## Background
We are a start-up that hires out photo booths for weddings, fairs and company events. Guests don't walk to a booth in the corner, so we want a booth that goes to them: a free-standing robot that an operator drives from a phone. It shows guests a screen, lights and photographs them, and prints on the spot. The first robots must be working at events within four months, and we then need 40 a year.

## Goals
- Move at 0.5 m/s or more, climb and descend 1:12 ramps, and turn round within a 750 mm circle.
- Stop within 300 mm of its stop control being pressed, and never run onto a foot or off a step.
- Aim the camera at faces 1.1 to 1.7 m above the floor, from 1.5 m away.
- Give soft, dimmable light without visible spots.
- Work for 3 hours at 20 prints an hour. Energy and paper are renewed by one person without tools.
- When dead, be pushed by one person with 40 N or less.

## Constraints
- At most 520 mm wide, 620 mm deep and 1,750 mm high over everything; at most 60 kg ready to work.
- It carries our tablet (251 x 175 x 7.5 mm, 0.5 kg), our reflex camera (0.7 kg, 1/4-20 socket, lens axis 38 mm above its base) and our photo printer (275 x 366 x 170 mm, 12 kg, 240 V, 300 W).
- Indoors, on hard floors and short carpet, among guests who bump into it. An operator is always near.
- Exposed metal near mains parts is earthed.
- Making cost about 6,000 euros without tablet, camera and printer; tooling below 6,000 euros in all.
- The maker assembles in house and has a general machine shop and printers. Its suppliers cut, fold, cast, mould, form, weld, coat and wind, and make gears, wooden parts and circuit boards.

# The design

## What the brief asks in numbers
I allow 51 kg, or 500 N. A 1:12 ramp then takes 500 × 0.083 = 42 N, plus about 10 N of rolling drag: 52 N at the tyres. A guest's hand may push the head with 60 N. If the robot leans onto one drive wheel, I let that wheel carry half the weight, 250 N.

Printer and battery make up 22.6 kg. They go at the bottom, so the body is a taper: 450 x 500 mm at the hem and 170 x 180 mm at the top.

## Choices that shape the robot

| Question | Chosen | Alternative, and why it loses |
|---|---|---|
| Where the driven wheels go | Midway, with castors in front and behind | At the rear edge: the front corners lie about 420 mm ahead of the axle and sweep a 950 mm circle, against 673 mm |
| How they meet the floor | On sprung arms, between four castors | Rigid: where a 1:12 ramp begins, the wheels hang 142 × 210 / 352 / 12 = 7 mm clear |
| What tilts | Tablet, camera and face | The whole head: the tilt drive would also have to move the light, its hood and their leads |
| Body covers | Folded aluminium | Large mouldings: metre-high tools would consume the tooling budget |
| Battery | Lead-acid | Lithium: dearer, and the 10.6 kg is useful low down |

## Keeping the tyres pressed down
Each drive unit hangs on an arm that swings across the way of travel, so driving and braking don't change its wheel load. The spring gives 3.9 N/mm × 40 mm = 156 N. It acts 68 mm from the pivot and the wheel 160 mm: 156 × 68 / 160 = 66 N. The unit's own weight adds about 18 N, so each wheel presses with 84 N. About two thirds of the weight stays on the castors.

The arm moves 3.5° each way, or 160 × sin 3.5° = 10 mm at the wheel. At full droop 77 N remains. With a friction of 0.55, two tyres then grip with 85 N against the 52 N needed.

## From motor to wheel
A 12 V planetary motor gives 1.5 N m at 200 rpm. Directly on 150 mm wheels, two would push with only 40 N. A 24:64 spur stage brings 1.5 × 2.67 × 0.95 = 3.8 N m at 75 rpm: 101 N for the pair, at 0.59 m/s. The current limit allows 8 N m a wheel.

The stage also takes the wheel load off the motor. A 12 mm axle runs in two 6001 bearings, with the wheel 31 mm outside the outer one: 250 × 31 / 170 mm³ = 46 MPa, where C45 yields at about 340. The two drive units are the same, turned half round, so their motors pass each other under the plate.

## A face that tilts inside its light
The lens sits 1,345 mm up, level with the ring's middle and 126 mm to one side of it. A tilt of 15° each way moves the aim by 402 mm at 1.5 m, so it covers 0.94 to 1.75 m. The 319 mm face sweeps a radius of √(159.5² + 36²) = 163.5 mm; the ring's bore has a radius of 164 mm. Whether tolerances leave that gap open has to be worked out. With a lit band 71 mm wide, the ring becomes 470 mm across.

The camera stands behind the tilt axis and the tablet before it. The camera alone asks for at most 0.7 × 9.81 × 0.078 = 0.54 N m. I plan on 0.65 N m from a servo with 2 N m of stall torque. A ball bearing carries the far side.

The light has 240 LEDs in five staggered rows, 10 mm apart, with about 30 mm between boards and diffuser. It takes 12 V × 2.2 A = 26 W.

The neck is a 40 x 3 mm tube in two clamps. A 60 N push on the middle of the lit band, at the top of the ring, gives 60 × 420 / 3,003 mm³ = 8 MPa in the tube; the stress in the printed ring mounting isn't worked out yet. The tube's 34 mm bore leaves room for the head's leads.

## Processes for forty a year

| Pieces | Material | Process, and what it asks |
|---|---|---|
| Base plate | 6061-T6, 5 mm | Laser; small holes drilled and tapped |
| Posts, tray, decks | 5052-H32, 3 and 2 mm | Laser, fold; flanges follow the body's lean |
| Panels, shell, hatch, chute, guard | 5052-H32, 1.5 to 3 mm | Laser, fold, powder coat |
| Drive arms | S355, 4 mm | Laser, fold, zinc; bush seats reamed in line |
| Pivot bracket, battery rails and angle | S235, 3 mm | Laser, fold, zinc |
| Gear cases and covers, neck clamps | 6061-T6 | Mill |
| Gears, axles | C45 | Turn; hob teeth; broach or mill keyways |
| Wheel hubs | 6061-T6 | Turn, broach |
| Pins, spring posts, spacers | Stainless 303 | Turn |
| Neck, socket block | 6061-T6 tube and bar | Saw, then mill or drill |
| Ring housing, hood; diffuser | ABS; opal PC | Vacuum form with 3° draft, then rout |
| Ring mounting, servo mount, cradle | PA12 | Powder print, no tools |
| Face disc; top piece | Acrylic; plywood | Laser; rout; paint |
| LED carrier; circuit boards | 5052-H32, 4 mm; FR4 | Laser, tap; etch and place |
| Strike cups; arm springs | 11SMnPb30; spring steel | Turn, zinc; coil |

Castors, wheels, motors, servo, battery, inverter, computer, router and range sensors are bought.

## Power, leads and stopping
The battery holds 12 V × 35 Ah = 420 Wh. At an estimated 108 W, three hours take 324 Wh, or 77% of that rating. At 108 / 12 = 9 A a lead-acid battery gives less than its rating, so little is left over. A 100 A fuse sits on the battery itself, and its plug is the master switch. An inverter feeds the printer and the ring's adapter; its earth is bonded to frame and covers, but not yet to the painted hatch and chute.

Leads rise through bushings in the decks and up the neck. The camera's USB lead arches 85 mm above the tilt axis, and the arch rolls as the face tilts.

After a stop, relays lay resistors across the motors. A key switch opens that circuit so that the robot can be pushed. Range sensors look out low, in front and behind.

## Building it and opening it
The base comes first: pivot bracket, springs, drive units, castors, guard and rails. Then follow the rear posts, the loaded tray and decks, the front posts, the neck, and the side and back panels. The battery slides in from the front. The head's tilt joint is built on the bench, where a straight driver reaches its screws, and the head then drops over the neck. The printer and the front shell come last.

The shell hangs on six 27 N magnets. Swung off at the hem, it asks for 54 × (946 + 506 + 86) / 1,056 = 79 N, or 40 N a hand. Thumb screws and straps hold battery and printer. A hatch behind uncovers the printer's loading face.

## Check against the brief

| Target | Verdict |
|---|---|
| 520 x 620 x 1,750 mm | Met: 470 x 553 x 1,580, over ring and print chute |
| 60 kg | To be tested; estimate 51 |
| 0.5 m/s | Met by calculation: 0.59 at rated motor speed |
| 1:12 ramp | Climbing met by calculation: 101 N of drive and 85 N of grip for 52 N; descending to be tested |
| 750 mm turning circle | Met: 673 |
| Stop within 300 mm | On the level to be tested, estimate 200; missed on a ramp, where it creeps on |
| Feet and steps | Missed at the sides, where no sensor looks and the turning robot can run onto a foot; in front and behind to be tested; this is software, not a rated safety circuit; safety-rated sensors, at the sides too, must cut the drive without it, at a cost still to be worked out |
| Faces at 1.1 to 1.7 m | Met: 0.94 to 1.75 m |
| Soft, dimmable light | Dimmer fitted; evenness to be tested |
| 3 hours | To be tested; 77% of the rated charge by estimate, with little to spare; if a worn battery falls short, a larger one must go in |
| Battery and paper without tools | Met for paper, by thumb screws; for the battery, the shell's earth lead needs a pull-apart connector, which isn't in the model yet |
| Pushed with 40 N | On the level to be tested, estimate 20; missed up a 1:12 ramp, where the slope alone takes 42: the buyer must say whether the limit holds there |
| Indoor floors | To be tested on carpet |
| Guests who bump into it | Missed for a hard push on the head: about 38 N can overturn it, by estimate |
| Tablet, camera and printer fit | Met: tablet 175 mm in a 176 mm slide, printer 275 mm between posts 280 mm apart, camera on a 1/4-20 screw |
| Earthing | Bonds provided but for hatch and chute, which need an earth lead; to be tested |
| 40 a year, first robots in four months | Not shown: delivery and assembly times have to be worked out; printed, folded and bought parts serve it |
| Cost and tooling | Not shown: making and tooling have yet to be priced against 6,000 euros each; folded covers, simple forming tools and a lead-acid battery serve them |

The weakest point is stability. A push on the head from behind of about 38 N, or from the side of about 45 N, can overturn the robot, by estimate. The rear castors already stand as far out as the hem lets them swivel, so the operator must stay near. The castors must move out under a larger hem, with ballast low down, until 60 N on the head no longer overturns it. Whether the 520 mm width, the 750 mm circle and 60 kg allow that has to be worked out. The motors have no holding brake: on a ramp the robot creeps at an estimated 0.03 m/s until someone sets the castor brakes. Each drive unit needs a spring-applied brake with a hand release; the two must come on at once, stop the robot within the 300 mm without tipping it, and hold it on the ramp at up to 60 kg. Whether the tyres grip well enough for that stop has to be tested on the ramp. A 60 N push at the face's edge puts 60 × 0.16 = 9.6 N m on the tilt servo, which stalls at 2 N m, so its gears are at risk until the face meets its stop. A slip clutch between servo and cradle must yield between 0.65 and 2 N m. Prints also come out low, about 0.3 m above the floor, because the heavy printer sits low; whether that suits the guests is an open question to the buyer.

The model that follows has none of these changes yet. It can't be released for events until the larger base, the brakes, the rated sensors, the clutch and the earth leads of hatch and chute are in it and tested.

design.py (build123d, millimetres) builds the pieces and their assembly, and ends with product, the parts list, where each made piece names the folder of its shop programs. Its other words: bodies: what moves as one, the first standing still; joins: how the copies of a body hold; joints: a tree, each at 0 in the pose drawn; holds_by: the pair that keeps a setting, or hand, or load; stops: copies that meet at the end of a range; couples: gears, screws, belts and cables; rolls: how it runs on the floor; springs: their two ends; cables: drawn only; order: each copy with the way it comes from, and how far; show: about six seconds of the product at work; along: threaded on before the wire is fixed; in_place: wound, tied or threaded where it sits; carries: the load of its use; yearly: how many are made in a year; spec: the ratings, loads, sizes and flows of such a product; drives: what moves each axis; tools: tool points with their payload. Part 1 of 4:

FILE: design.py
import math

from build123d import *


# ---- Body shell: a four-sided taper
SHELL_W, SHELL_D = 450, 500  # at the hem
TOP_W, TOP_D = 170, 180
SHELL_Z, TOP_Z = 70, 1145
SIDE_LEAN = math.degrees(math.atan((SHELL_W - TOP_W) / 2 / (TOP_Z - SHELL_Z)))
FRONT_LEAN = math.degrees(math.atan((SHELL_D - TOP_D) / 2 / (TOP_Z - SHELL_Z)))
CORNER_BEND = math.degrees(math.acos(math.sin(math.radians(SIDE_LEAN)) * math.sin(math.radians(FRONT_LEAN))))
SIDE_T, SKIN_T = 2, 1.5  # side panels; front shell and back panel
SEAM, RETURN, HEM = 1, 11, 15  # gap between panels; folded edges of front and back, and of the sides
CAP_T, CAP_BEVEL = 18, 8  # plywood top piece
CAP_Z = TOP_Z - CAP_T
CAP_SCREWS = [(x, y) for x in (-56, 56) for y in (-50, 50)]
POT_D, POT_H = 20, 6  # ferrite pot magnet
STRIKE_D, STRIKE_T, STRIKE_LIP, STRIKE_BORE, STRIKE_HOLE = 26, 4, 2, POT_D + 1, 9  # its strike
GRIP_SPAN, GRIP_DEEP, GRIP_H = (135, 205), 20, 14  # two hand grips behind the front shell's hem
PANEL_EARTH = (90, 200)  # the panels' earth studs, across and high
FIXING_Z = (180, 620, 1040)  # magnets in front, standoffs behind
SIDE_STUD_Z = (160, 420, 760, 1040)
WELD_STUD_L, WELD_FLANGE_D, WELD_FLANGE_T = 10, 12, 1  # M4 earthing stud, whose flange is the lug's contact face
CHUTE_Z, CHUTE_W, CHUTE_L, CHUTE_T, CHUTE_BEND = 350, 160, 90, 2, 125  # for 6 x 4 inch prints
CHUTE_SCREWS = [(-55, -16), (55, -16)]
STOP_Z, RESET_Z, RELEASE_Z, GRILLE_Z, VENT_Z = 860, 780, 720, 585, 240  # stop button, its reset, brake release, speaker holes and vents in the back panel
GRILLE_HOLE, GRILLE_PITCH, PANEL_VENT, PANEL_VENT_GRID = 5, 10, (56, 5), (70, 12, 4, 4)  # speaker holes in three rings; vents, their pitches and counts
HATCH_Z, HATCH_WAY, HATCH_LAP = 393, (286, 180), (12, 22)  # the opening before the printer's loading face, and the hatch's overlap
HATCH_SCREWS = [(x, y * (HATCH_WAY[1] + HATCH_LAP[1]) / 2) for x in (-120, 120) for y in (-1, 1)]
AERIAL_AT, AERIAL_D, AERIAL_H, AERIAL_STUD, AERIAL_STUD_L = (0, 50), 48, 15, 12, 28  # on the top piece, behind the head

# ---- Frame
PLATE_W, PLATE_D, PLATE_T, PLATE_Z = 430, 480, 5, 100
FLOOR_Z = PLATE_Z + PLATE_T
POST_T, POST_SIDE, POST_FRONT, POST_TOP_Z = 3, 45, 30, 1121  # thickness, the two legs, upper end
POST_IN = SKIN_T + STRIKE_T + POT_H  # the posts stand this far behind the front and the back
POST_BOLT, POST_STUD, FOOT_L, FOOT_BOLT = 19, 28, 28, 24  # rows of holes from the corner; foot and its bolt
DECK_T, DECK_IN, DECK_LIP = 2, 12, 18
TRAY_Z, DECK_Z, NECK_DECK_Z = 302, 540, 930  # top faces of printer tray, electronics deck and neck deck
DECK_BOLTS = {TRAY_Z: (16, 38), DECK_Z: (16,), NECK_DECK_Z: (16,), CAP_Z: (16,)}  # below each top face
NECK_D, NECK_WALL, NECK_Y, NECK_TOP_Z = 40, 3, -35, 1208
TRAY_RISERS = [(161, -150), (161, 150), (-161, 150), (-161, -150)]
DECK_RISERS = [(130, -110), (130, 110), (-130, 110), (-130, -110)]
NECK_RISERS = [(0, NECK_Y), AERIAL_AT]
BASE_RISERS = [(135, -108), (-135, 108), (-100, -108)]
WELL_X, WHEEL_WELL = 106, (102, 172)  # for gearbox and wheel, with room to draw the wheel off its hub
MOTOR_WELL = (64, 32)  # the motor rises into this
BASE_WAY, DECK_WAY = 20, 25  # holes for the cables' snap bushings
CORD_WAY, CORD_RISER = 44, (-150, -60)  # the printer's cord goes through with its 37 mm plug
NECK_KEY_W, NECK_KEY_L = 4, 12
CLAMP_BACK, CLAMP_NOSE, CLAMP_W, CLAMP_T, CLAMP_SLIT = 34, 38, 56, 20, 4
CLAMP_HOLES, PINCH_X, PINCH_Z = [(-26, -20), (-26, 20)], 29, 14

# ---- Drive unit: z runs outward along the axle from the motor's face, x toward the motor
TRACK, WHEEL_D, WHEEL_W, WHEEL_WEB = 360, 150, 32, 6
AXLE_Z, DRIVE_X = WHEEL_D / 2, 118
MODULE, PINION_TEETH, GEAR_TEETH, PRESSURE_ANGLE, BACKLASH = 1.25, 24, 64, 20, 0.1
CENTRES, RATIO = MODULE * (PINION_TEETH + GEAR_TEETH) / 2, GEAR_TEETH / PINION_TEETH
MOTOR_D, MOTOR_L, MOTOR_ENCODER, MOTOR_BOSS, MOTOR_PCD, MOTOR_SHAFT, MOTOR_FLAT = 42, 108.5, 14, 25, 32, 8, 3
MOTOR_RPM, MOTOR_NM, RECESS_D, RECESS_DEEP = 200, 1.5, 41, 4.5
COVER_T, CASE_T, CASE_POCKET, GEAR_ROOM, PINION_ROOM, CASE_R = 10, 27, 17, 43.5, 19, 10
CASE_OUTLINE = [(-48, -48), (30, -48), (81, -20), (81, 20), (30, 48), (-48, 48)]
CASE_SCREWS, CASE_DOWELS = [(-39, -39), (-39, 39), (50, -27), (50, 27)], [(32, -38), (-28, 42)]
ARM_SCREWS = [(x, y) for x in (-13, 13) for y in (-16, 16)]
AXLE_D, BEARING_D, BEARING_W, LIP_D = 12, 28, 8, 23  # 6001-2RS
TIGHT_SEAT, SLIP_SEAT, DOWEL_TIGHT, DOWEL_SLIP = BEARING_D - 0.02, BEARING_D + 0.01, 3.98, 4.02  # in the cover, in the case
SPACER_D, SPACER_L, AXLE_HEAD = 17, 3, 1.5
GEAR_HUB_D, GEAR_L, GEAR_FACE = 30, 11, 8
PINION_HUB_D, PINION_L, PINION_FACE, PINION_AT, PINION_SCREW = 20, 19, 9.5, 6, 6.5
INNER_BEARING = COVER_T - BEARING_W
GEAR_AT = COVER_T + SPACER_L
OUTER_BEARING = GEAR_AT + GEAR_L + SPACER_L
HUB_AT = OUTER_BEARING + BEARING_W + SPACER_L
WHEEL_AT = TRACK / 2 - DRIVE_X
HUB_L, HUB_D, HUB_FLANGE, HUB_FLANGE_T, WHEEL_BORE, WHEEL_PCD = WHEEL_AT + WHEEL_WEB / 2 - HUB_AT, 26, 55, 8, 25, 42
AXLE_END = HUB_AT + HUB_L - 1
KEY_W, KEY_SUNK, KEY_HUB = 4, 2.5, 1.8  # DIN 6885
LEAD_IN = 0.5  # of the bores of gear, pinion and hub
KEYS = [(GEAR_AT + GEAR_L / 2, 10), (HUB_AT + 9, 16)]  # middle and length

# ---- Drive suspension. The robot stands on four castors; each drive unit hangs on a sprung arm under the base plate.
# The arms swing across the way of travel, so that driving and braking don't change the load on the wheels.
ARM_T, ARM_R, ARM_W, ARM_H, ARM_Z, ARM_TAIL = 4, 5, 62, 32, 38, 14  # sheet, bend radius, channel, its underside, its end past the pivot
PIVOT_X, PIVOT_Z, PIN_D, STEEL_T = 20, 56, 8, 3
ARM_DROOP, ARM_RISE = 3.5, 3.5  # degrees: 10 mm each way at the wheel, of which a 1:12 ramp takes 7; on its upper stop the wheel props a sideways lean
LUG_W, LUG_END = ARM_W - 2 * ARM_T - 3, 9  # over the pivot bracket's ears, and their end past the pin
PIN_GRIP = ARM_W + 4  # between the pin's head and its clip
PIVOT_SCREWS = [(x, y) for x in (-PIVOT_X, PIVOT_X) for y in (-9, 9)]
SPRING_X, SPRING_D, SPRING_WIRE, SPRING_FREE, SPRING_COILS = 88, 30, 2.8, 98, 8  # 3.9 N/mm and 156 N: 84 N on each wheel, 77 to 91 over its travel
SPRING_L = PLATE_Z - ARM_Z - ARM_T
SPRING_POST_D, STEM_D, POST_THREAD, STOP_WASHER = 20, 10, 13, (6.4, 18, 1.6)

# ---- Castors and guard
CASTOR_X, CASTOR_Y = 114, -172
REAR_X, REAR_Y = 145, 180  # as far out as they can swivel inside the hem
GUARD_W, GUARD_Y, GUARD_Z, METER_Z = 160, -239, 20, 59
GUARD_T = 3
GUARD_SCREWS, METER_CUT = [(-50, -215), (50, -215)], (33, 17)

# ---- Range sensors, which watch the floor and the guests' feet: one looks through the guard, one through the back panel
SENSOR, SENSOR_WINDOW, SENSOR_PLAY = (40, 16, 18), (22, 10, 3), 0.6
SENSOR_SCREWS, SENSOR_THREAD = [(-16, 0), (16, 0)], 8
FRONT_SENSOR_Z, REAR_SENSOR_Z = 36, 140

# ---- Supply, printer and electronics
BATTERY, BATTERY_Y, BATTERY_POSTS, LUG_TURN = (130, 195, 165), -56, [(-42, -78), (42, -78)], -50  # U1 case; plus, minus
RAIL_X, RAIL_L, RAIL_H, RAIL_FOOT, RAIL_BOLT, RAIL_SCREW_Y = 72, 400, 30, 22, 15, (-185, -110, 0, 110, 185)
RAIL_SINK, RAIL_SUNK = 9.4, 0.2  # countersink, and how far the head lies below the battery
STRAP_W, STRAP_T, BATTERY_STRAP_Y, PRINTER_STRAP_Y = 25, 1.2, -96, -132
PRINTER = (275, 366, 170)
STOP_OFF, KEEPER_OFF = 4.2, 8.2  # battery and printer each slide in against two stops; two thumb screws then stand before the printer
ANGLE_W, ANGLE_FOOT, ANGLE_H, ANGLE_SCREW, TAKE_UP = 80, 33, 25, 20, 3  # a slotted angle is pushed against the battery, and takes cases 192 to 198 long
BATTERY_FRONT = BATTERY_Y - BATTERY[1] / 2
BATTERY_STOPS, BATTERY_KEEPERS = ([(x, y) for x in (-25, 25)] for y in (BATTERY_FRONT + BATTERY[1] + STOP_OFF, BATTERY_FRONT - ANGLE_SCREW))
PRINTER_STOPS, PRINTER_KEEPERS = [(x, PRINTER[1] / 2 + STOP_OFF) for x in (-100, 100)], [(x, -PRINTER[1] / 2 - KEEPER_OFF) for x in (-60, 60)]
INVERTER, INVERTER_AT, INVERTER_HOLES = (105, 190, 58), (127, 0), [(x, y) for x in (-42, 42) for y in (-104, 104)]
STRIP, STRIP_AT, STRIP_HOLES, STRIP_SOCKETS = (50, 190, 40), (-100, 0), [(0, -103), (0, 103)], (-50, 0, 50)
EARTH_AT = [(100, 160), (-90, -160), (-90, 165)]  # one stud each for the inverter, the front shell and the back panel
CLIPS_AT, CLIP_REACH, CLIP_WALL, CORD_D = [(-40, 150), (0, 184)], 10, 1.2, 7  # P-clips for the cords of power strip and ring adapter
PLUG_AT, PLUG_HOLES, PLUG_WASHER = (104, -116), [(-9.5, 0), (9.5, 0)], (3.2, 9, 0.8)  # SB50 pattern, inboard of the wheel
SOCKET_BLOCK, BLOCK_HOLES, BLOCK_THREAD = (34, 30, 15), [(0, -7.5), (0, 7.5)], 10  # from flat bar 30 x 15; its two screws stand in line with the plug's pull
MAIN_FUSE, MAIN_FUSE_AT = (28, 70, 26), (-10, 215)  # across and high on the battery's front, 50 mm of lead from its plus lug
FUSE_BLOCK_AT, FUSE_BLOCK_HOLES = (-178, -139), [(0, -37), (0, 37)]
ADAPTER, ADAPTER_AT = (50, 110, 32), (0, 120)
BOARD, BOARD_T, BOARD_AT, BOARD_LIFT = (200, 100), 1.6, (0, -98), 20
BOARD_HOLES = [(x, y) for x in (-75, 0, 75) for y in (-45, 45)]
START_AT, FINGER_HOLE = (58, -40), 20  # the start button under the board, and the hole in the deck below it
BOARD_PLUGS = {"supply": (-71, -8), "stop": (-58, 43), "reset": (-88, 43), "right motor": (-18, -41), "left motor": (42, -41),
               "right encoder": (-36, 43), "left encoder": (-18, 43), "servo": (16, 43), "computer": (52, 38), "release": (88, -35)}
COMPUTER_AT, COMPUTER_LIFT, COMPUTER_HOLES = (-52, 12), 6, [(x, y) for x in (-39, 19) for y in (-24.5, 24.5)]  # 58 x 49
ROUTER, ROUTER_AT = (74, 83, 25), (72, 18)
AERIAL_SOCKETS = [(22, -25), (22, 25)]  # SMA, on the router's lid
USB_SUPPLY, USB_SUPPLY_AT = (60, 32, 18), (-76, 64)  # for tablet and camera
SPEAKER, SPEAKER_AT, SPEAKER_HOLES = (110, 70, 85), (0, 120), [(-63, 0), (63, 0)]
PAD = (40, 60, 2)  # hook-and-loop tape

# ---- Head: x right, y up and z forward from the middle of the ring's back, where the tilt axis lies
RING_D, RING_BORE, RING_T, HEAD_Y, HEAD_Z = 470, 328, 40, -110, 1345
RING_MID, RING_HALF = (RING_D + RING_BORE) / 4, (RING_D - RING_BORE) / 4
FORM_DRAFT, HOUSING_R = 3, 3.5
HOUSING_T, RIM_Z, HOUSING_FLOOR, HOUSING_RIM = 2, 24, 28, 33.5  # the last two from the middle of the band
DIFFUSER_T, DIFFUSER_Z, DIFFUSER_CROWN, DIFFUSER_R, GROOVE_W = 2.3, 20, 2, 9, 2.8
CARRIER_T, CARRIER_HALF, LED_HALF, LED_GAP = 4, 22.5, 25, 1
LED_ROWS, LED_ROW_PITCH, LEDS_A_ROW = 5, 10, 12  # on each of four boards
LED_STEP = 90 / LEDS_A_ROW
LED_SCREWS = [(RING_MID, 2.75 * LED_STEP), (RING_MID, 8.75 * LED_STEP)]  # radius and angle
LED_FEED, LED_PADS, LED_PAD_IN = (RING_MID - 10, 2.4), (RING_MID + 15, RING_MID - 15), 3.5  # lead hole; plus and minus
RING_STUDS = [(-135, -127), (135, -127), (-38, -186), (38, -186)]
RING_SCREWS = [(212, a) for a in (-15, 50, 130, 195)]
HOOD_D, HOOD_H, HOOD_T, HOOD_R, HOOD_CUT, HOOD_GAP = 394, 125, 1.8, 20, 178, 1
HOOD_SCREWS = [(x, y) for x in (-18, 18) for y in (4, -50)]
HOOD_VENTS, VENT = [(x, y) for x in (-54, -18, 18, 54) for y in (84, 96, 108, 120, -96, -108, -120)], (28, 4)
NECK_AT = HEAD_Y - NECK_Y
SOCKET_D, SOCKET_DEEP, SOCKET_PLAY, FOOT_D, FOOT_DEEP, FOOT_PLAY = 54, 60, 0.4, 34, 30, 0.6
MOUNT_T, MOUNT_SPAN, WING_Y, WING_T = 8, 51, -143, 7  # the ring mounting's band, its angle to each side, and its two wings
SOCKET_SEAT = NECK_TOP_Z - HEAD_Z
SOCKET_LOW, SOCKET_TOP = SOCKET_SEAT - SOCKET_DEEP, SOCKET_SEAT + 14 + FOOT_DEEP
THUMB_SCREWS = [(NECK_D / 2, SOCKET_LOW + 27), (FOOT_D / 2, SOCKET_TOP - 15)]  # radius that each bears on, and height
DIMMER_AT, DIMMER_HOLES, KNOB_HOLE = (45, -140, 19 - HOOD_H), [(0, -24), (0, 24)], 18  # its knob comes through the hood
TILT, YOKE_W, YOKE_T, TILT_STOP_R = 15, 42, 7, 30
TILT_BEARING, TILT_SEAT, TILT_LIP = (6, 19, 6), 19.02, 16  # 626, its reamed seat and the bore of its shoulder
TILT_SHOULDER = 12  # the bearing floats on the pivot's shoulder, and the servo locates the cradle
TILT_BOLTS = [(0, 0), (TILT_STOP_R, 0)]  # pivot and stop
HORN_D, HORN_PCD, HORN_TOP, HORN_PILOT = 20, 14, 17.6, 1  # 25-tooth disc horn, and its recess in the cradle
FACE_D, FACE_T, FACE_Z, SCREEN = 319, 3, 36, (160, 212)
TABLET, CRADLE_T = (175, 251, 7.5), 3.5  # 10.2 inch, upright
TABLET_EYE = (0, 116)  # its front camera
TABLET_PLAY, TABLET_LIP, LIP_T = 0.5, 3.5, 1.5  # it slides in from above, behind a lip at both sides and below
TABLET_Z = FACE_Z - FACE_T - LIP_T - TABLET_PLAY - TABLET[2]
CRADLE_Z = TABLET_Z - CRADLE_T
FACE_MAGNETS = [(x, y) for x in (-102, 102) for y in (-70, 85)]  # uneven, so that the disc goes on one way up only
LENS_X, CAMERA_BASE, SHOE_H, SHOE_Z, JACK_X = 126, -38, 12, -78, 55  # the lens has 15 mm to run out behind the face
SHROUD_D, LENS_PORT, SHROUD_Z = 66, 63, 14  # a tube round the lens keeps the ring's light out; its bore is the face's clear port
SHELF_Y = CAMERA_BASE - SHOE_H

# ---- Swivel castor 75 x 25
CASTOR_D = 75  # wheel diameter
CASTOR_W = 25  # tread width
CASTOR_H = 100  # total height, floor to plate top
CASTOR_PL = 77  # plate length
CASTOR_PW = 67  # plate width
CASTOR_PT = 2.5  # plate thickness
CASTOR_HX = 61.5  # bolt holes apart, along the plate's length
CASTOR_HY = 51.5  # bolt holes apart, along its width
CASTOR_HOLE = 8.2  # bolt hole
CASTOR_OFF = 30  # axle behind the swivel axis
CASTOR_HUB = 32  # hub length, between the fork's legs
CASTOR_AXLE = 8  # axle bolt
CASTOR_T = 2.5  # fork sheet thickness
CASTOR_RACE = 50  # diameter of the swivel bearing
CASTOR_RH = 9  # height of the swivel bearing
LEVER_L, LEVER_T, LEVER_TREAD, LEVER_TURN = 56, 2, 12, 25  # side brake: a rocking lever on the axle bolt squeezes the hub

# ---- Standard servo
SERVO_CL = 40.4  # case length
SERVO_W = 20  # case width
SERVO_EARS = 54.5  # length over the ears
SERVO_ET = 2.5  # ear thickness
SERVO_HX = 49.5  # pitch of the ear holes along the case
SERVO_HY = 10  # pitch of the ear holes across the case
SERVO_HOLE = 4.4  # ear hole
SERVO_UP = 10  # case top above the ears' underside
SERVO_DOWN = 26.7  # case bottom below the ears' underside
SERVO_AX = 10.1  # output's axis from the nearer end of the case
SERVO_BOSS = 13  # collar round the output, diameter
SERVO_BH = 1.6  # collar's height
SERVO_GEAR = 10  # second round cover beside the collar, diameter
SERVO_SPLINE = 5.9  # output spline's outer diameter
SERVO_TEETH = 25  # spline teeth
SERVO_SH = 3.8  # spline's height above the collar
SERVO_SCREW = 3  # horn screw's thread
SERVO_WIRE = 1.3  # width of one wire in the flat lead

# ---- 22 mm stop button
STOP_D = 22  # threaded body in the hole
STOP_COLLAR = 29.5  # collar diameter
STOP_COLLAR_H = 11  # collar height
STOP_HEAD = 40  # mushroom head diameter
STOP_HEAD_H = 19  # head height
STOP_RISE = 39  # head's top above the panel
STOP_TRAVEL = 5  # travel to the latch
STOP_PANEL = 2  # panel thickness that it is drawn for
STOP_MAX_PANEL = 5  # thickest panel
STOP_NUT = 29  # fixing ring diameter
STOP_NUT_H = 6  # fixing ring height
STOP_DEEP = 47  # depth behind the panel's front
STOP_BLOCK_W = 10  # width of one contact block
STOP_BLOCK_L = 38  # length of the contact blocks
STOP_BLOCKS = 2  # contact blocks side by side
STOP_SCREW = 5.5  # head of a terminal screw, turned from behind

# ---- 16 mm reset button
RESET_D, RESET_BEZEL, RESET_THREAD, RESET_DEEP = 16, 18, 12, 26

# ---- 22 mm key switch that releases the motors' brake
RELEASE_D, RELEASE_BEZEL, RELEASE_RIM, RELEASE_FACE, RELEASE_BARREL, RELEASE_DEEP = 22, 30, 9, 19, 16, 45
RELEASE_BLOCKS, RELEASE_BLOCK, RELEASE_ENTRY, RELEASE_TURN = 3, (10, 40, 25), 8, 90  # contact blocks side by side; their wire entries from the back
RELEASE_KEYWAY = (3, 2, 5)  # in the barrel's end, for the contacts' carrier: wide, deep, long
PANEL_HOLE, PANEL_NOTCH = 22.3, (3.2, 13)  # the standard 22 mm hole, and its notch against turning: wide, and from the middle

# ---- Standard parts by thread: head diameter, head height, key
CAP_HEAD = {2.5: (4.5, 2.5, 2), 3: (5.5, 3, 2.5), 4: (7, 4, 3), 5: (8.5, 5, 4), 6: (10, 6, 5)}
BUTTON_HEAD = {3: (5.7, 1.65, 2), 4: (7.6, 2.2, 2.5), 5: (9.5, 2.75, 3), 6: (10.5, 3.3, 4)}
WASHER = {3: (3.2, 7, 0.5), 5: (5.3, 10, 1)}  # hole, outside, thickness
LOCK_NUT = {4: (7, 3.2, 5), 5: (8, 4.7, 6.2), 6: (10, 5.2, 7), 8: (13, 6.8, 9.2)}  # across flats, hexagon, height
CLINCH = {4: (5.4, 7.9, 2), 5: (6.4, 8.7, 2)}  # shank, body, height
CLEAR = {3: 3.4, 4: 4.5, 5: 5.5, 6: 6.6, 8: 9}
STANDOFF_D = {2.5: 4.2, 3: 4.2}
PILLAR_M, PILLAR_PITCH, PILLAR_L, PILLAR_STUD, PILLAR_AF = 4, 0.7, POST_IN - SKIN_T, 8, 7  # male-female hexagon standoff

UP, DOWN = (Align.CENTER, Align.CENTER, Align.MIN), (Align.CENTER, Align.CENTER, Align.MAX)
X, Y, Z = Vector(1, 0, 0), Vector(0, 1, 0), Vector(0, 0, 1)
HALF_TURN, FLIP = Rot(0, 0, 180), Rot(0, 180, 0)
BOTH = (Location(), HALF_TURN)


def sin(degrees):
    return math.sin(math.radians(degrees))


def cos(degrees):
    return math.cos(math.radians(degrees))


def tan(degrees):
    return math.tan(math.radians(degrees))


def polar(radius, degrees):
    return radius * cos(degrees), radius * sin(degrees)


def at(point, way=Z):
    """A place at point, with its z along way."""
    return Plane(origin=point, z_dir=way).location


# The outer faces of the front and of the right side; y runs up the slope and z points into the body.
FRONT = Plane((0, -SHELL_D / 2, SHELL_Z), x_dir=-X, z_dir=(0, cos(FRONT_LEAN), -sin(FRONT_LEAN)))
RIGHT = Plane((SHELL_W / 2, 0, SHELL_Z), x_dir=-Y, z_dir=(-cos(SIDE_LEAN), 0, -sin(SIDE_LEAN)))
POST = RIGHT.offset(SIDE_T)
HEAD = Plane((0, HEAD_Y, HEAD_Z), x_dir=X, z_dir=-Y)


def corner(z, side_in=0.0, front_in=0.0):
    """The point at height z that lies so far inside the right side and the front."""
    rise = z - SHELL_Z
    return Vector(SHELL_W / 2 - rise * tan(SIDE_LEAN) - side_in / cos(SIDE_LEAN), -SHELL_D / 2 + rise * tan(FRONT_LEAN) + front_in / cos(FRONT_LEAN), z)


def on(plane, point):
    """x and y of a point, seen square to a plane."""
    local = plane.to_local_coords(point)
    return local.X, local.Y


def both_hands(points):
    return [(hand * x, y) for x, y in points for hand in (1, -1)]


def fixings(heights):
    """Where the front legs of the posts are pierced, as x and y on the front."""
    return both_hands(on(FRONT, corner(z, SIDE_T + POST_BOLT, POST_IN + POST_T)) for z in heights)


def side_studs():
    return both_hands(on(RIGHT, corner(z, SIDE_T, POST_IN + POST_STUD)) for z in SIDE_STUD_Z)


def up_slope(z):
    return (z - SHELL_Z) / cos(FRONT_LEAN)


def setback(thickness, angle=90, radius=None):
    """From the outside corner of a bend to where the flat ends; the inside radius is one thickness unless given."""
    return ((radius or thickness) + thickness) * tan(abs(angle) / 2)


def flange(wall, a, b, angle, thickness, outline, radius=None):
    """Sheet-metal flange on the edge a to b of a wall, whose metal lies left of that edge. A positive angle folds toward the wall's z.
    outline: its flat length, or its corners, with x along the edge from its middle toward a and y outward. Gives the flange's plane."""
    radius = radius or thickness
    a, b = wall.from_local_coords((*a, 0)), wall.from_local_coords((*b, 0))
    middle, along, half = (a + b) / 2, (b - a).normalized(), (b - a).length / 2
    axis = Axis(middle + wall.z_dir * (thickness + radius if angle > 0 else -radius), -along if angle > 0 else along)
    with BuildSketch(Plane(middle + wall.z_dir * thickness / 2, x_dir=along, z_dir=along.cross(wall.z_dir))) as edge:
        Rectangle(2 * half, thickness)
    revolve(edge.sketch, axis, abs(angle))
    swing = Axis((0, 0, 0), axis.direction)
    plane = Plane(axis.position + (middle - axis.position).rotate(swing, abs(angle)), x_dir=-along, z_dir=wall.z_dir.rotate(swing, abs(angle)))
    with BuildSketch(plane) as flat:
        Polygon((-half, 0), (half, 0), *(outline if isinstance(outline, list) else [(half, outline), (-half, outline)]), align=None)
    extrude(flat.sketch, amount=thickness, dir=plane.z_dir)
    return plane


def pierce(plane, points, diameter, depth):
    """Holes from a plane along its z."""
    with BuildSketch(plane) as holes:
        with Locations(*points):
            Circle(diameter / 2)
    extrude(holes.sketch, amount=depth, dir=plane.z_dir, mode=Mode.SUBTRACT)


def turned(*profile):
    """A ring or shaft about z, from its corners as radius and z."""
    with BuildSketch(Plane.XZ) as section:
        Polygon(*profile, align=None)
    revolve(section.sketch, Axis.Z)


def moved(points, origin):
    return [(x + origin[0], y + origin[1]) for x, y in points]


def turned_too(points):
    return [*points, *[(-x, -y) for x, y in points]]


# ================================================================ shell
def make_side_panel():
    (foot_x, foot_y), top = on(RIGHT, corner(SHELL_Z + setback(SIDE_T))), on(RIGHT, corner(CAP_Z - SEAM))
    with BuildPart() as panel:
        with BuildSketch():
            Polygon((-foot_x, foot_y), (foot_x, foot_y), top, (-top[0], top[1]), align=None)
            fillet(vertices().group_by(Axis.Y)[0], 3)
        extrude(amount=SIDE_T)
        flange(Plane.XY, (-foot_x + HEM, foot_y), (foot_x - HEM, foot_y), 90, SIDE_T, HEM - setback(SIDE_T))
        pierce(Plane.XY, side_studs(), 4, SIDE_T)  # flush studs
    return panel.part


EARTH_STUD = (PANEL_EARTH[0], up_slope(PANEL_EARTH[1]))
EARTH_STUDS = (EARTH_STUD, (-EARTH_STUD[0], EARTH_STUD[1]))  # front and back, both on the left


def skin(grips=()):
    """Front or back: a trapezoid whose returns slip between the side panels. Between each pair of grips its hem runs on and turns up."""
    inset = SIDE_T + SEAM + setback(SKIN_T, CORNER_BEND)
    (x0, y0), (x1, y1) = (on(FRONT, corner(z, inset)) for z in (SHELL_Z + setback(SKIN_T), CAP_Z - SEAM))
    corners = [(x0, y0), (-x0, y0), (-x1, y1), (x1, y1)]
    half, narrow, deep = -x0 - 2, RETURN - 1 - setback(SKIN_T), GRIP_DEEP - 2 * setback(SKIN_T)
    with BuildSketch() as face:
        Polygon(*corners, align=None)
    extrude(face.sketch, amount=SKIN_T)
    tabs = [point for a, b in grips for point in ((a, narrow), (a, deep), (b, deep), (b, narrow))]
    hem = flange(Plane.XY, (-half, y0), (half, y0), 90, SKIN_T, [(half, narrow), *tabs, (-half, narrow)])
    for a, b in grips:
        flange(hem, (a, deep), (b, deep), 90, SKIN_T, blunt(a - b, GRIP_H - setback(SKIN_T)))
    for a, b in (corners[1:3], (corners[3], corners[0])):
        flange(Plane.XY, a, b, CORNER_BEND, SKIN_T, RETURN - setback(SKIN_T, CORNER_BEND))


def make_front_shell():
    inner, outer = GRIP_SPAN
    with BuildPart() as shell:
        skin([(outer, inner), (-inner, -outer)])
    return shell.part


HATCH_AT = (0, up_slope(HATCH_Z))
GRILLE = moved([(0, 0), *[polar(GRILLE_PITCH * ring, 60 * k / ring) for ring in (1, 2, 3) for k in range(6 * ring)]], (0, up_slope(GRILLE_Z)))
PANEL_VENTS = moved([tuple(place.position)[:2] for place in GridLocations(*PANEL_VENT_GRID)], (0, up_slope(VENT_Z)))


def sensor_opening(y, thickness):
    """The window of a range sensor, and the holes for its two screws."""
    with BuildSketch() as window:
        with Locations((0, y)):
            RectangleRounded(SENSOR_WINDOW[0] + SENSOR_PLAY, SENSOR_WINDOW[1] + SENSOR_PLAY, 2)
    extrude(window.sketch, amount=thickness, mode=Mode.SUBTRACT)
    pierce(Plane.XY, moved(SENSOR_SCREWS, (0, y)), CLEAR[3], thickness)


def make_back_panel():
    with BuildPart() as panel:
        skin()
        with BuildSketch():
            with Locations(*fixings(FIXING_Z)):
                Circle(CLEAR[4] / 2)
            with Locations((0, up_slope(STOP_Z)), (0, up_slope(RELEASE_Z))):
                Circle(PANEL_HOLE / 2)
            with Locations((0, up_slope(RELEASE_Z))):
                Rectangle(*PANEL_NOTCH, align=(Align.CENTER, Align.MIN))
            with Locations((0, up_slope(RESET_Z))):
                Circle((RESET_D + 0.2) / 2)  # 16 mm panel hole
            with Locations(HATCH_AT):
                RectangleRounded(*HATCH_WAY, 4)
                with Locations(*HATCH_SCREWS):
                    Circle(CLINCH[4][0] / 2)
            with Locations(*GRILLE):
                Circle(GRILLE_HOLE / 2)
            with Locations(*PANEL_VENTS):
                SlotOverall(*PANEL_VENT)
        extrude(amount=SKIN_T, mode=Mode.SUBTRACT)
        sensor_opening(up_slope(REAR_SENSOR_Z), SKIN_T)
    return panel.part


def make_printer_hatch():
    with BuildPart() as hatch:  # comes off by hand, with the chute, for paper, ribbon and offcuts
        with BuildSketch():
            with Locations(HATCH_AT):
                RectangleRounded(HATCH_WAY[0] + 2 * HATCH_LAP[0], HATCH_WAY[1] + 2 * HATCH_LAP[1], 8)
            with Locations((0, up_slope(CHUTE_Z) + 21)):
                RectangleRounded(CHUTE_W + 12, 42, 3, mode=Mode.SUBTRACT)
        extrude(amount=SKIN_T)
        pierce(Plane.XY, moved(HATCH_SCREWS, HATCH_AT) + moved(CHUTE_SCREWS, (0, up_slope(CHUTE_Z))), CLEAR[4], SKIN_T)
    return hatch.part


def blunt(length, high, cut=4):
    """A rim's outline with both corners cut off."""
    half = length / 2
    return [(half, high - cut), (half - cut, high), (cut - half, high), (-half, high - cut)]


def make_print_chute():
    half, rim_from, rim_to = CHUTE_W / 2, 12, CHUTE_L - 1
    with BuildPart() as chute:
        with BuildSketch():
            Rectangle(CHUTE_W, 26, align=(Align.CENTER, Align.MAX))
        extrude(amount=CHUTE_T)
        floor = flange(Plane.XY, (half, 0), (-half, 0), -CHUTE_BEND, CHUTE_T, CHUTE_L)
        flange(floor, (half, rim_from), (half, rim_to), 90, CHUTE_T, blunt(rim_to - rim_from, 11))
        flange(floor, (-half, rim_to), (-half, rim_from), 90, CHUTE_T, blunt(rim_to - rim_from, 11))
        flange(floor, (half - 1, CHUTE_L), (1 - half, CHUTE_L), 90, CHUTE_T, blunt(CHUTE_W - 2, 13))
        pierce(Plane.XY, CHUTE_SCREWS, CLINCH[4][0], CHUTE_T)
    return chute.part


def make_strike_plate():
    with BuildPart() as strike:  # its lip sits over the magnet and carries the shell's weight
        Cylinder(STRIKE_D / 2, STRIKE_T + STRIKE_LIP, align=UP)
        pierce(Plane.XY, [(0, 0)], STRIKE_HOLE, STRIKE_T)
        pierce(Plane.XY.offset(STRIKE_T), [(0, 0)], STRIKE_BORE, STRIKE_LIP)
        chamfer(rim(strike, STRIKE_T + STRIKE_LIP, STRIKE_BORE), 0.5)
    return strike.part


CAP_W, CAP_D = 2 * corner(CAP_Z).X, -2 * corner(CAP_Z).Y
TOP_CLAMP_HOLES = [(-x, NECK_Y + y) for x, y in CLAMP_HOLES]


def make_top_piece():
    with BuildPart() as cap:
        with BuildSketch():
            RectangleRounded(CAP_W, CAP_D, 4)
        extrude(amount=CAP_T, taper=CAP_BEVEL)
        pierce(Plane.XY, [(0, NECK_Y)], NECK_D + 1, CAP_T)
        pierce(Plane.XY, [AERIAL_AT], AERIAL_STUD + 1, CAP_T)
        pierce(Plane.XY, TOP_CLAMP_HOLES, 12, 4)  # room for the clamp's screw heads
        pierce(Plane.XY, CAP_SCREWS, 2.8, 13)
    return cap.part


# ================================================================ frame
FOOT_BEND = 90 + SIDE_LEAN
FOOT_MIDDLE = POST_IN + (POST_SIDE + setback(POST_T) + 4) / 2
FOOT_HOLE = corner(FLOOR_Z, SIDE_T, FOOT_MIDDLE) - X * FOOT_BOLT
FEET = turned_too(both_hands([(FOOT_HOLE.X, FOOT_HOLE.Y)]))
DECK_BOLT_Z = [z - drop for z, drops in DECK_BOLTS.items() for drop in drops]


def make_right_post():
    low, bend = FLOOR_Z + setback(POST_T, FOOT_BEND) * cos(SIDE_LEAN), setback(POST_T, CORNER_BEND)
    corners = [on(POST, corner(z, SIDE_T, POST_IN + inset)) for z, inset in ((low, POST_SIDE), (low, bend), (POST_TOP_Z, bend), (POST_TOP_Z, POST_SIDE))]
    leg = Plane(POST.location.inverse() * FRONT.offset(POST_IN).location)
    with BuildPart() as post:
        with BuildSketch():
            Polygon(*corners, align=None)
        extrude(amount=POST_T)
        flange(Plane.XY, corners[1], corners[2], CORNER_BEND, POST_T, POST_FRONT - bend)
        foot = flange(Plane.XY, corners[0], (corners[1][0] - 4, corners[1][1]), FOOT_BEND, POST_T, FOOT_L)
        pierce(foot, [on(foot, POST.to_local_coords(FOOT_HOLE))], CLEAR[6], POST_T)
        pierce(Plane.XY, side_studs()[::2], CLEAR[5], POST_T)
        pierce(leg, fixings(DECK_BOLT_Z)[::2], CLEAR[5], POST_T)
        pierce(leg, fixings(FIXING_Z)[::2], CLINCH[4][0], POST_T)
    return post.part


def make_left_post():
    with BuildPart() as post:
        mirror(make_right_post(), about=Plane.YZ)
    return post.part


def deck(z):
    """A tray with its top face at z = 0, whose end flanges lie against the posts. Gives their planes."""
    angle, drops = 90 - FRONT_LEAN, DECK_BOLTS[z]
    edge = corner(z, DECK_IN, POST_IN + POST_T)
    w, d, top = edge.X, -edge.Y - setback(DECK_T, angle), Plane.XY.offset(-DECK_T)
    deep = drops[-1] + 9 - setback(DECK_T, angle)
    gusset = [(w + 4, 6), (w + 4, deep), (w - 24, deep), (w - 56, 8)] if len(drops) > 1 else [(w + 4, 6), (w + 4, deep)]  # the tray's lip is low over the battery
    with BuildSketch(top) as plate:
        Rectangle(2 * w, 2 * d)
    extrude(plate.sketch, amount=DECK_T)
    for turn in BOTH:
        wall = Plane(turn * top.location)
        flange(wall, (w, 2 - d), (w, d - 2), -90, DECK_T, DECK_LIP - setback(DECK_T))
        flange(wall, (-w, -d), (w, -d), -angle, DECK_T, [*gusset, *[(-x, y) for x, y in reversed(gusset)]])
    ends = [Plane(turn * Pos(0, 0, -z) * FRONT.offset(POST_IN + POST_T).location) for turn in BOTH]
    for end in ends:
        pierce(end, fixings([z - drop for drop in drops]), CLINCH[5][0], DECK_T)
    return ends


UNDER = Plane.XY.offset(-DECK_T)
UNIT_STUDS = [*moved(INVERTER_HOLES, INVERTER_AT), *moved(STRIP_HOLES, STRIP_AT)]
TRAY_STUDS = [*UNIT_STUDS, *EARTH_AT, *CLIPS_AT]
BOARD_POSTS, COMPUTER_POSTS, SPEAKER_STUDS = moved(BOARD_HOLES, BOARD_AT), moved(COMPUTER_HOLES, COMPUTER_AT), moved(SPEAKER_HOLES, SPEAKER_AT)


def make_printer_tray():
    with BuildPart() as tray:
        deck(TRAY_Z)
        pierce(UNDER, TRAY_RISERS, DECK_WAY, DECK_T)
        pierce(UNDER, [CORD_RISER], CORD_WAY, DECK_T)
        pierce(UNDER, PRINTER_KEEPERS, CLINCH[4][0], DECK_T)
        pierce(UNDER, TRAY_STUDS, 4, DECK_T)
        pierce(UNDER, PRINTER_STOPS, CLEAR[4], DECK_T)
        with BuildSketch(UNDER):
            with Locations(*both_hands([(PRINTER[0] / 2 + 2, PRINTER_STRAP_Y)])):
                SlotOverall(STRAP_W + 5, 4, rotation=90)
        extrude(amount=DECK_T, mode=Mode.SUBTRACT)
    return tray.part


def make_electronics_deck():
    with BuildPart() as tray:
        deck(DECK_Z)
        pierce(UNDER, DECK_RISERS, DECK_WAY, DECK_T)
        pierce(UNDER, BOARD_POSTS + COMPUTER_POSTS, STANDOFF_D[3], DECK_T)
        pierce(UNDER, SPEAKER_STUDS, 4, DECK_T)
        pierce(UNDER, moved([START_AT], BOARD_AT), FINGER_HOLE, DECK_T)
    return tray.part


def make_neck_deck():
    with BuildPart() as tray:
        deck(NECK_DECK_Z)
        pierce(UNDER, NECK_RISERS, DECK_WAY, DECK_T)
        pierce(UNDER, moved(CLAMP_HOLES, (0, NECK_Y)), CLEAR[5], DECK_T)
    return tray.part


def make_top_deck():
    with BuildPart() as tray:
        front, _ = deck(CAP_Z)
        pierce(front, [(PINCH_X, up_slope(CAP_Z - DECK_T - PINCH_Z) + 2)], 11, DECK_T)  # the pinch screw goes through here
        pierce(UNDER, [(0, NECK_Y)], NECK_D + 1, DECK_T)
        pierce(UNDER, [AERIAL_AT], AERIAL_STUD + 0.5, DECK_T)
        pierce(UNDER, TOP_CLAMP_HOLES, CLEAR[5], DECK_T)
        pierce(UNDER, CAP_SCREWS, CLEAR[4], DECK_T)
    return tray.part


NECK_L = NECK_TOP_Z - NECK_DECK_Z


def make_neck():
    with BuildPart() as neck:
        Cylinder(NECK_D / 2, NECK_L, align=UP)
        Cylinder(NECK_D / 2 - NECK_WALL, NECK_L, align=UP, mode=Mode.SUBTRACT)
        with BuildSketch(Plane.XZ):
            with Locations((0, NECK_L)):
                SlotCenterToCenter(2 * NECK_KEY_L + 2, NECK_KEY_W + 0.4, rotation=90)  # key slot
        extrude(amount=NECK_D, mode=Mode.SUBTRACT)
    return neck.part


CLAMP_BORE = NECK_D + 0.1


def make_neck_clamp():
    with BuildPart() as clamp:
        with BuildSketch():
            with Locations(((CLAMP_NOSE - CLAMP_BACK) / 2, 0)):
                RectangleRounded(CLAMP_NOSE + CLAMP_BACK, CLAMP_W, 3)
            Circle(CLAMP_BORE / 2, mode=Mode.SUBTRACT)
        extrude(amount=CLAMP_T)
        chamfer(clamp.faces().sort_by(Axis.Z)[-1].inner_wires()[0].edges() + clamp.faces().sort_by(Axis.Z)[0].inner_wires()[0].edges(), 0.5)
        Box(CLAMP_NOSE, CLAMP_SLIT, CLAMP_T, align=(Align.MIN, Align.CENTER, Align.MIN), mode=Mode.SUBTRACT)
        pierce(Plane.XY, CLAMP_HOLES, 5, CLAMP_T)  # M5
        pierce(Plane.XZ, [(PINCH_X, PINCH_Z)], CLEAR[5], CLAMP_W)
        pierce(Plane.XZ.offset(-CLAMP_W), [(PINCH_X, PINCH_Z)], 5, CLAMP_W)  # M5
    return clamp.part


CASTOR_BOLTS = [(x, y) for x in (-CASTOR_HX / 2, CASTOR_HX / 2) for y in (-CASTOR_HY / 2, CASTOR_HY / 2)]
FRONT_BOLTS = both_hands((CASTOR_X + y, CASTOR_Y + x) for x, y in CASTOR_BOLTS)
REAR_BOLTS = both_hands((REAR_X + y, REAR_Y + x) for x, y in CASTOR_BOLTS)
SPRINGS_AT = turned_too([(SPRING_X, 0)])
RAIL_SCREWS = turned_too([(RAIL_X - RAIL_BOLT, y) for y in RAIL_SCREW_Y])
UNIT_SCREWS = moved(FUSE_BLOCK_HOLES, FUSE_BLOCK_AT)
PLUG_SCREWS, BLOCK_SCREWS = moved(PLUG_HOLES, PLUG_AT), moved(BLOCK_HOLES, PLUG_AT)
STRAP_X = RAIL_X + 1.5


def make_base_plate():
    with BuildPart() as plate:
        with BuildSketch():
            RectangleRounded(PLATE_W, PLATE_D, 8)
            with Locations(*both_hands([(WELL_X + WHEEL_WELL[0] / 2, 0)])):
                RectangleRounded(*WHEEL_WELL, 4, mode=Mode.SUBTRACT)
            with Locations(*turned_too([(WELL_X + 4 - MOTOR_WELL[0] / 2, CENTRES)])):
                RectangleRounded(*MOTOR_WELL, 4, mode=Mode.SUBTRACT)
            with Locations(*both_hands([(STRAP_X + 2.5, BATTERY_STRAP_Y)])):
                SlotOverall(STRAP_W + 6, 5, rotation=90, mode=Mode.SUBTRACT)
        extrude(amount=PLATE_T)
        pierce(Plane.XY, BASE_RISERS, BASE_WAY, PLATE_T)
        pierce(Plane.XY, FRONT_BOLTS + REAR_BOLTS, CLEAR[8], PLATE_T)
        pierce(Plane.XY, FEET + SPRINGS_AT, CLEAR[6], PLATE_T)
        pierce(Plane.XY, PIVOT_SCREWS, 5, PLATE_T)  # M5
        pierce(Plane.XY, GUARD_SCREWS + UNIT_SCREWS + RAIL_SCREWS + BATTERY_STOPS + BATTERY_KEEPERS, 4, PLATE_T)  # M4
        pierce(Plane.XY, BLOCK_SCREWS, CLEAR[5], PLATE_T)
    return plate.part


def make_battery_rail():
    half, bend = RAIL_L / 2, setback(STEEL_T)
    with BuildPart() as rail:
        with BuildSketch():
            Polygon((-RAIL_FOOT, -half), (-bend, -half), (-bend, half), (-RAIL_FOOT, half), align=None)
        extrude(amount=STEEL_T)
        flange(Plane.XY, (-bend, -half), (-bend, half), 90, STEEL_T, [(half, 8), (half - 16, RAIL_H - bend), (16 - half, RAIL_H - bend), (-half, 8)])
        with Locations(*[(-RAIL_BOLT, y, STEEL_T) for y in RAIL_SCREW_Y]):
            CounterSinkHole(CLEAR[4] / 2, RAIL_SINK / 2, STEEL_T, 90)
    return rail.part


def make_battery_angle():
    half, bend = ANGLE_W / 2, setback(STEEL_T)
    with BuildPart() as angle:
        with BuildSketch():
            Polygon((-half, -ANGLE_FOOT), (half, -ANGLE_FOOT), (half, -bend), (-half, -bend), align=None)
            fillet(vertices().group_by(Axis.Y)[0], 4)
            with Locations(*moved(BATTERY_KEEPERS, (0, -BATTERY_FRONT))):
                SlotCenterToCenter(2 * TAKE_UP, CLEAR[4], rotation=90, mode=Mode.SUBTRACT)
        extrude(amount=STEEL_T)
        flange(Plane.XY, (half, -bend), (-half, -bend), 90, STEEL_T, blunt(ANGLE_W, ANGLE_H - bend))
    return angle.part


def make_socket_block():
    high = SOCKET_BLOCK[2]
    with BuildPart() as seat:  # the battery socket lies on its whole top, and the plug clears the castor's nuts
        Box(*SOCKET_BLOCK, align=UP)
        pierce(Plane.XY, BLOCK_HOLES, 5, high)  # M5
        pierce(Plane.XY, PLUG_HOLES, 2.5, high)
        pierce(Plane.XY.offset(high - BLOCK_THREAD), PLUG_HOLES, 3, BLOCK_THREAD)  # M3
    return seat.part


def make_front_guard():
    half, bend, low = GUARD_W / 2, setback(GUARD_T), GUARD_Z - PLATE_Z
    with BuildPart() as guard:
        with BuildSketch():
            Polygon((-half, low), (half, low), (half, -bend), (-half, -bend), align=None)
            fillet(vertices().group_by(Axis.Y)[0], 6)
            with Locations((0, METER_Z - PLATE_Z)):
                Rectangle(*METER_CUT, mode=Mode.SUBTRACT)
        extrude(amount=GUARD_T)
        sensor_opening(FRONT_SENSOR_Z - PLATE_Z, GUARD_T)
        top = flange(Plane.XY, (half - 12, -bend), (12 - half, -bend), 90, GUARD_T, 30)
        pierce(top, [(x, y - GUARD_Y - bend) for x, y in GUARD_SCREWS], CLEAR[4], GUARD_T)
    return guard.part


def make_drive_arm():
    bend = setback(ARM_T, 90, ARM_R)
    half, tail, nose = ARM_W / 2 - bend, PIVOT_X - ARM_TAIL, DRIVE_X - bend
    side, high = blunt(nose - ARM_T - tail, ARM_H - bend), AXLE_Z - ARM_Z + ARM_SCREWS[-1][1] + 10
    with BuildPart() as arm:  # a channel whose turned-up end carries the gearbox
        with BuildSketch():
            Polygon((tail, -half), (nose, -half), (nose, half), (tail, half), align=None)
            with Locations((SPRING_X, 0)):
                SlotOverall(STEM_D + 5, STEM_D + 1.4, mode=Mode.SUBTRACT)
        extrude(amount=ARM_T)
        flange(Plane.XY, (tail, -half), (nose - ARM_T, -half), 90, ARM_T, side, ARM_R)
        flange(Plane.XY, (nose - ARM_T, half), (tail, half), 90, ARM_T, side, ARM_R)
        flange(Plane.XY, (nose, -half), (nose, half), 90, ARM_T, blunt(2 * half, high - bend), ARM_R)
        pierce(Plane.YZ.offset(DRIVE_X - ARM_T), moved(ARM_SCREWS, (0, AXLE_Z - ARM_Z)), CLEAR[6], ARM_T)
        pierce(Plane.XZ.offset(-ARM_W), [(PIVOT_X, PIVOT_Z - ARM_Z)], PIN_D + 2, 2 * ARM_W)  # bush seats
    return arm.part


PINS_AT = both_hands([(PIVOT_X, PLATE_Z - PIVOT_Z)])  # in the pivot bracket, which hangs upside down


def make_pivot_bracket():
    half, bend, end = LUG_W / 2 - setback(STEEL_T), setback(STEEL_T), PIVOT_X + LUG_END + 3
    with BuildPart() as bracket:
        with BuildSketch():
            Rectangle(2 * end, 2 * half)
        extrude(amount=STEEL_T)
        for way in (1, -1):
            flange(Plane.XY, (way * end, way * half), (-way * end, way * half), 90, STEEL_T, blunt(2 * end, PINS_AT[0][1] + LUG_END - bend, 6))
        pierce(Plane.XY, PIVOT_SCREWS, CLEAR[5], STEEL_T)
        pierce(Plane.XZ.offset(-ARM_W), PINS_AT, PIN_D, 2 * ARM_W)
    return bracket.part


PIN_R, PIN_END = PIN_D / 2 - 0.025, -PIN_GRIP - 4
PIN_PROFILE = [(0, PIN_END), (PIN_R - 0.5, PIN_END), (PIN_R, PIN_END + 0.5), (PIN_R, 0), (6, 0), (6, 2.5), (5.5, 3), (0, 3)]
CLIP_GROOVE, CLIP_T = 7, 0.9  # DIN 6799

def make_pivot_pin():
    with BuildPart() as pin:
        turned(*PIN_PROFILE)
        with Locations((0, 0, -PIN_GRIP)):
            Cylinder(PIN_D, CLIP_T + 0.1, align=DOWN, mode=Mode.SUBTRACT)
            Cylinder(CLIP_GROOVE / 2, CLIP_T + 0.1, align=DOWN)
    return pin.part


def web_height(face, swing, radius):
    """Where a face of the arm's web lies at the far rim of a stop of this radius, with the arm swung up so far."""
    return round(PIVOT_Z + (face - PIVOT_Z) / cos(swing) + (SPRING_X + radius - PIVOT_X) * tan(swing), 1)


STEM_Z, STEP_Z = web_height(ARM_Z, -ARM_DROOP, STOP_WASHER[1] / 2), web_height(ARM_Z + ARM_T, ARM_RISE, SPRING_POST_D / 2)
POST_STEP, POST_L = STEP_Z - STEM_Z, PLATE_Z - STEM_Z
POST_PROFILE = [(0, 0), (STEM_D / 2 - 0.5, 0), (STEM_D / 2, 0.5), (STEM_D / 2, POST_STEP), (SPRING_POST_D / 2, POST_STEP), (SPRING_POST_D / 2, POST_L - 0.5), (SPRING_POST_D / 2 - 0.5, POST_L), (0, POST_L)]


def make_spring_post():
    with BuildPart() as post:  # its step is the arm's upper stop, and the washer under its stem the lower one
        turned(*POST_PROFILE)
        for end in (Plane.XY, Plane((0, 0, POST_L), z_dir=-Z)):
            pierce(end, [(0, 0)], 6, POST_THREAD)  # M6
            pierce(end, [(0, 0)], 5, POST_THREAD + 3)
    return post.part


def make_arm_spring():
    with BuildPart() as spring:
        Cylinder(SPRING_D / 2, SPRING_L, align=UP)
        Cylinder(SPRING_D / 2 - SPRING_WIRE, SPRING_L, align=UP, mode=Mode.SUBTRACT)
    return spring.part


# ================================================================ drive unit
MOTOR_HOLES = moved([polar(MOTOR_PCD / 2, a) for a in (45, 135, 225, 315)], (CENTRES, 0))
WHEEL_HOLES = [polar(WHEEL_PCD / 2, a) for a in (45, 135, 225, 315)]


def case_outline():
    with BuildSketch(mode=Mode.PRIVATE) as outline:
        Polygon(*CASE_OUTLINE, align=None)
        fillet(outline.vertices(), CASE_R)
    return outline.sketch


def gear_room():
    with BuildSketch(mode=Mode.PRIVATE) as room:
        Circle(GEAR_ROOM)
        with Locations((CENTRES, 0)):
            Circle(PINION_ROOM)
        fillet(room.vertices().filter_by(lambda v: abs(v.Y) > 1), 3)
    return room.sketch


def rim(part, z, diameter):
    """The mouth of a bore, for its lead-in."""
    return part.edges().filter_by(GeomType.CIRCLE).filter_by(lambda e: abs(e.radius - diameter / 2) < 0.01 and abs(e.arc_center.Z - z) < 0.01)


def make_gear_cover():
    with BuildPart() as cover:
        extrude(case_outline(), amount=COVER_T)
        pierce(Plane.XY, [(0, 0)], LIP_D, COVER_T)
        pierce(Plane.XY.offset(INNER_BEARING), [(0, 0)], TIGHT_SEAT, BEARING_W)
        chamfer(rim(cover, COVER_T, TIGHT_SEAT), 0.5)
        pierce(Plane.XY, [(CENTRES, 0)], MOTOR_BOSS + 0.1, COVER_T)
        chamfer(rim(cover, 0, MOTOR_BOSS + 0.1), 0.4)
        pierce(Plane.XY, MOTOR_HOLES, CLEAR[4], COVER_T)
        pierce(Plane.XY.offset(COVER_T - RECESS_DEEP), [(CENTRES, 0)], RECESS_D, RECESS_DEEP)  # for the motor's screw heads
        pierce(Plane.XY, CASE_SCREWS, 4, COVER_T)  # M4
        pierce(Plane.XY, CASE_DOWELS, DOWEL_TIGHT, COVER_T)
        pierce(Plane.XY, ARM_SCREWS, 6, COVER_T)  # M6
    return cover.part


CASE_SEAT = CASE_POCKET + BEARING_W + 0.2  # the outer bearing floats


def make_gear_case():
    with BuildPart() as case:  # closed over 20 g of lithium EP2 grease, which lasts its life
        extrude(case_outline(), amount=CASE_T)
        extrude(gear_room(), amount=CASE_POCKET, mode=Mode.SUBTRACT)
        pierce(Plane.XY, [(0, 0)], LIP_D, CASE_T)
        pierce(Plane.XY, [(0, 0)], SLIP_SEAT, CASE_SEAT)
        chamfer(rim(case, CASE_POCKET, SLIP_SEAT), 0.5)
        pierce(Plane.XY, CASE_SCREWS, CLEAR[4], CASE_T)
        pierce(Plane.XY, CASE_DOWELS, DOWEL_SLIP, CASE_T)
    return case.part


def spur(teeth):
    """Involute outline with a tooth on +x."""
    pitch = MODULE * teeth / 2
    base, tip, root = pitch * cos(PRESSURE_ANGLE), pitch + MODULE, pitch - 1.25 * MODULE

    def half(radius):
        roll = math.acos(min(base / radius, 1))
        return math.degrees((math.pi * MODULE / 2 - BACKLASH) / 2 / pitch + tan(PRESSURE_ANGLE) - math.tan(roll) + roll) - PRESSURE_ANGLE

    start = max(base, pitch - MODULE)
    flank = [(r, half(r)) for r in (start, (start + tip) / 2, tip)]
    foot = flank[0][1] + math.degrees(0.12 * MODULE / root)
    with BuildSketch(mode=Mode.PRIVATE) as outline:
        with BuildLine():
            for k in range(teeth):
                turn, step = 360 * k / teeth, 360 / teeth
                rising, falling = ([polar(r, turn + side * a) for r, a in flank] for side in (-1, 1))
                Line(polar(root, turn - foot), rising[0])
                ThreePointArc(*rising)
                Line(rising[-1], falling[-1])
                ThreePointArc(*falling)
                Polyline(falling[0], polar(root, turn + foot), polar(root, turn + step - foot))
        make_face()
    return outline.sketch


def lead_in(bore):
    Cone(bore / 2 + LEAD_IN, bore / 2 - LEAD_IN, 2 * LEAD_IN, align=UP, mode=Mode.SUBTRACT)


def keyed_bore(length):
    with BuildSketch() as bore:
        Circle(AXLE_D / 2 + 0.01)
        Rectangle(AXLE_D / 2 + KEY_HUB, KEY_W, align=(Align.MIN, Align.CENTER))
    extrude(bore.sketch, amount=length, mode=Mode.SUBTRACT)
    lead_in(AXLE_D)


def make_wheel_gear():
    with BuildPart() as gear:
        extrude(Plane.XY.offset(GEAR_L - GEAR_FACE) * spur(GEAR_TEETH), amount=GEAR_FACE, dir=Z)
        Cylinder(GEAR_HUB_D / 2, GEAR_L, align=UP)
        keyed_bore(GEAR_L)
    return gear.part


def make_pinion():
    with BuildPart() as pinion:
        extrude(Plane.XY.offset(PINION_L - PINION_FACE) * spur(PINION_TEETH), amount=PINION_FACE, dir=Z)
        Cylinder(PINION_HUB_D / 2, PINION_L, align=UP)
        pierce(Plane.XY, [(0, 0)], MOTOR_SHAFT + 0.02, PINION_L)
        lead_in(MOTOR_SHAFT)
        pierce(Plane.YZ, [(0, PINION_SCREW)], 5, PINION_HUB_D)  # M5
    return pinion.part


AXLE_PROFILE = [(0, INNER_BEARING - AXLE_HEAD), (8, INNER_BEARING - AXLE_HEAD), (8, INNER_BEARING), (AXLE_D / 2, INNER_BEARING), (AXLE_D / 2, AXLE_END - 0.5), (AXLE_D / 2 - 0.5, AXLE_END), (0, AXLE_END)]


def make_axle():
    with BuildPart() as axle:
        turned(*AXLE_PROFILE)
        with BuildSketch(Plane.YZ.offset(AXLE_D / 2 - KEY_SUNK)):
            for middle, length in KEYS:
                with Locations((0, middle)):
                    SlotOverall(length, KEY_W, rotation=90)
        extrude(amount=KEY_SUNK, mode=Mode.SUBTRACT)
        pierce(Plane.XY.offset(AXLE_END - 9), [(0, 0)], 4, 9)  # M4
        pierce(Plane.XY.offset(AXLE_END - 11.5), [(0, 0)], 3.3, 11.5)
    return axle.part


def make_axle_spacer():
    with BuildPart() as spacer:
        Cylinder(SPACER_D / 2, SPACER_L, align=UP)
        pierce(Plane.XY, [(0, 0)], AXLE_D + 0.1, SPACER_L)
    return spacer.part


HUB_SEAT, SPIGOT_R = HUB_L - WHEEL_WEB, WHEEL_BORE / 2 - 0.03
HUB_PROFILE = [(0, 0), (HUB_D / 2 - 0.5, 0), (HUB_D / 2, 0.5), (HUB_D / 2, HUB_SEAT - HUB_FLANGE_T), (HUB_FLANGE / 2, HUB_SEAT - HUB_FLANGE_T), (HUB_FLANGE / 2, HUB_SEAT),
               (SPIGOT_R, HUB_SEAT), (SPIGOT_R, HUB_L - 0.5), (SPIGOT_R - 0.5, HUB_L), (0, HUB_L)]


def make_wheel_hub():
    with BuildPart() as hub:
        turned(*HUB_PROFILE)
        keyed_bore(HUB_L)
        pierce(Plane.XY, WHEEL_HOLES, 5, HUB_L)  # M5
    return hub.part


# ================================================================ head
def housing_line(reach):
    """The outside of the ring's channel, out to reach on each side of the band's middle."""
    half = [(HOUSING_FLOOR, 0), (HOUSING_FLOOR + RIM_Z * tan(FORM_DRAFT), RIM_Z), (reach, RIM_Z)]
    return [(RING_MID - x, z) for x, z in reversed(half)] + [(RING_MID + x, z) for x, z in half]


FEED_HOLE = polar(LED_FEED[0], LED_FEED[1] - 90)
RING_SCREW_AT = [polar(*screw) for screw in RING_SCREWS]
LED_SCREW_AT = [polar(radius, turn + angle) for turn in (-90, 0, 90, 180) for radius, angle in LED_SCREWS]
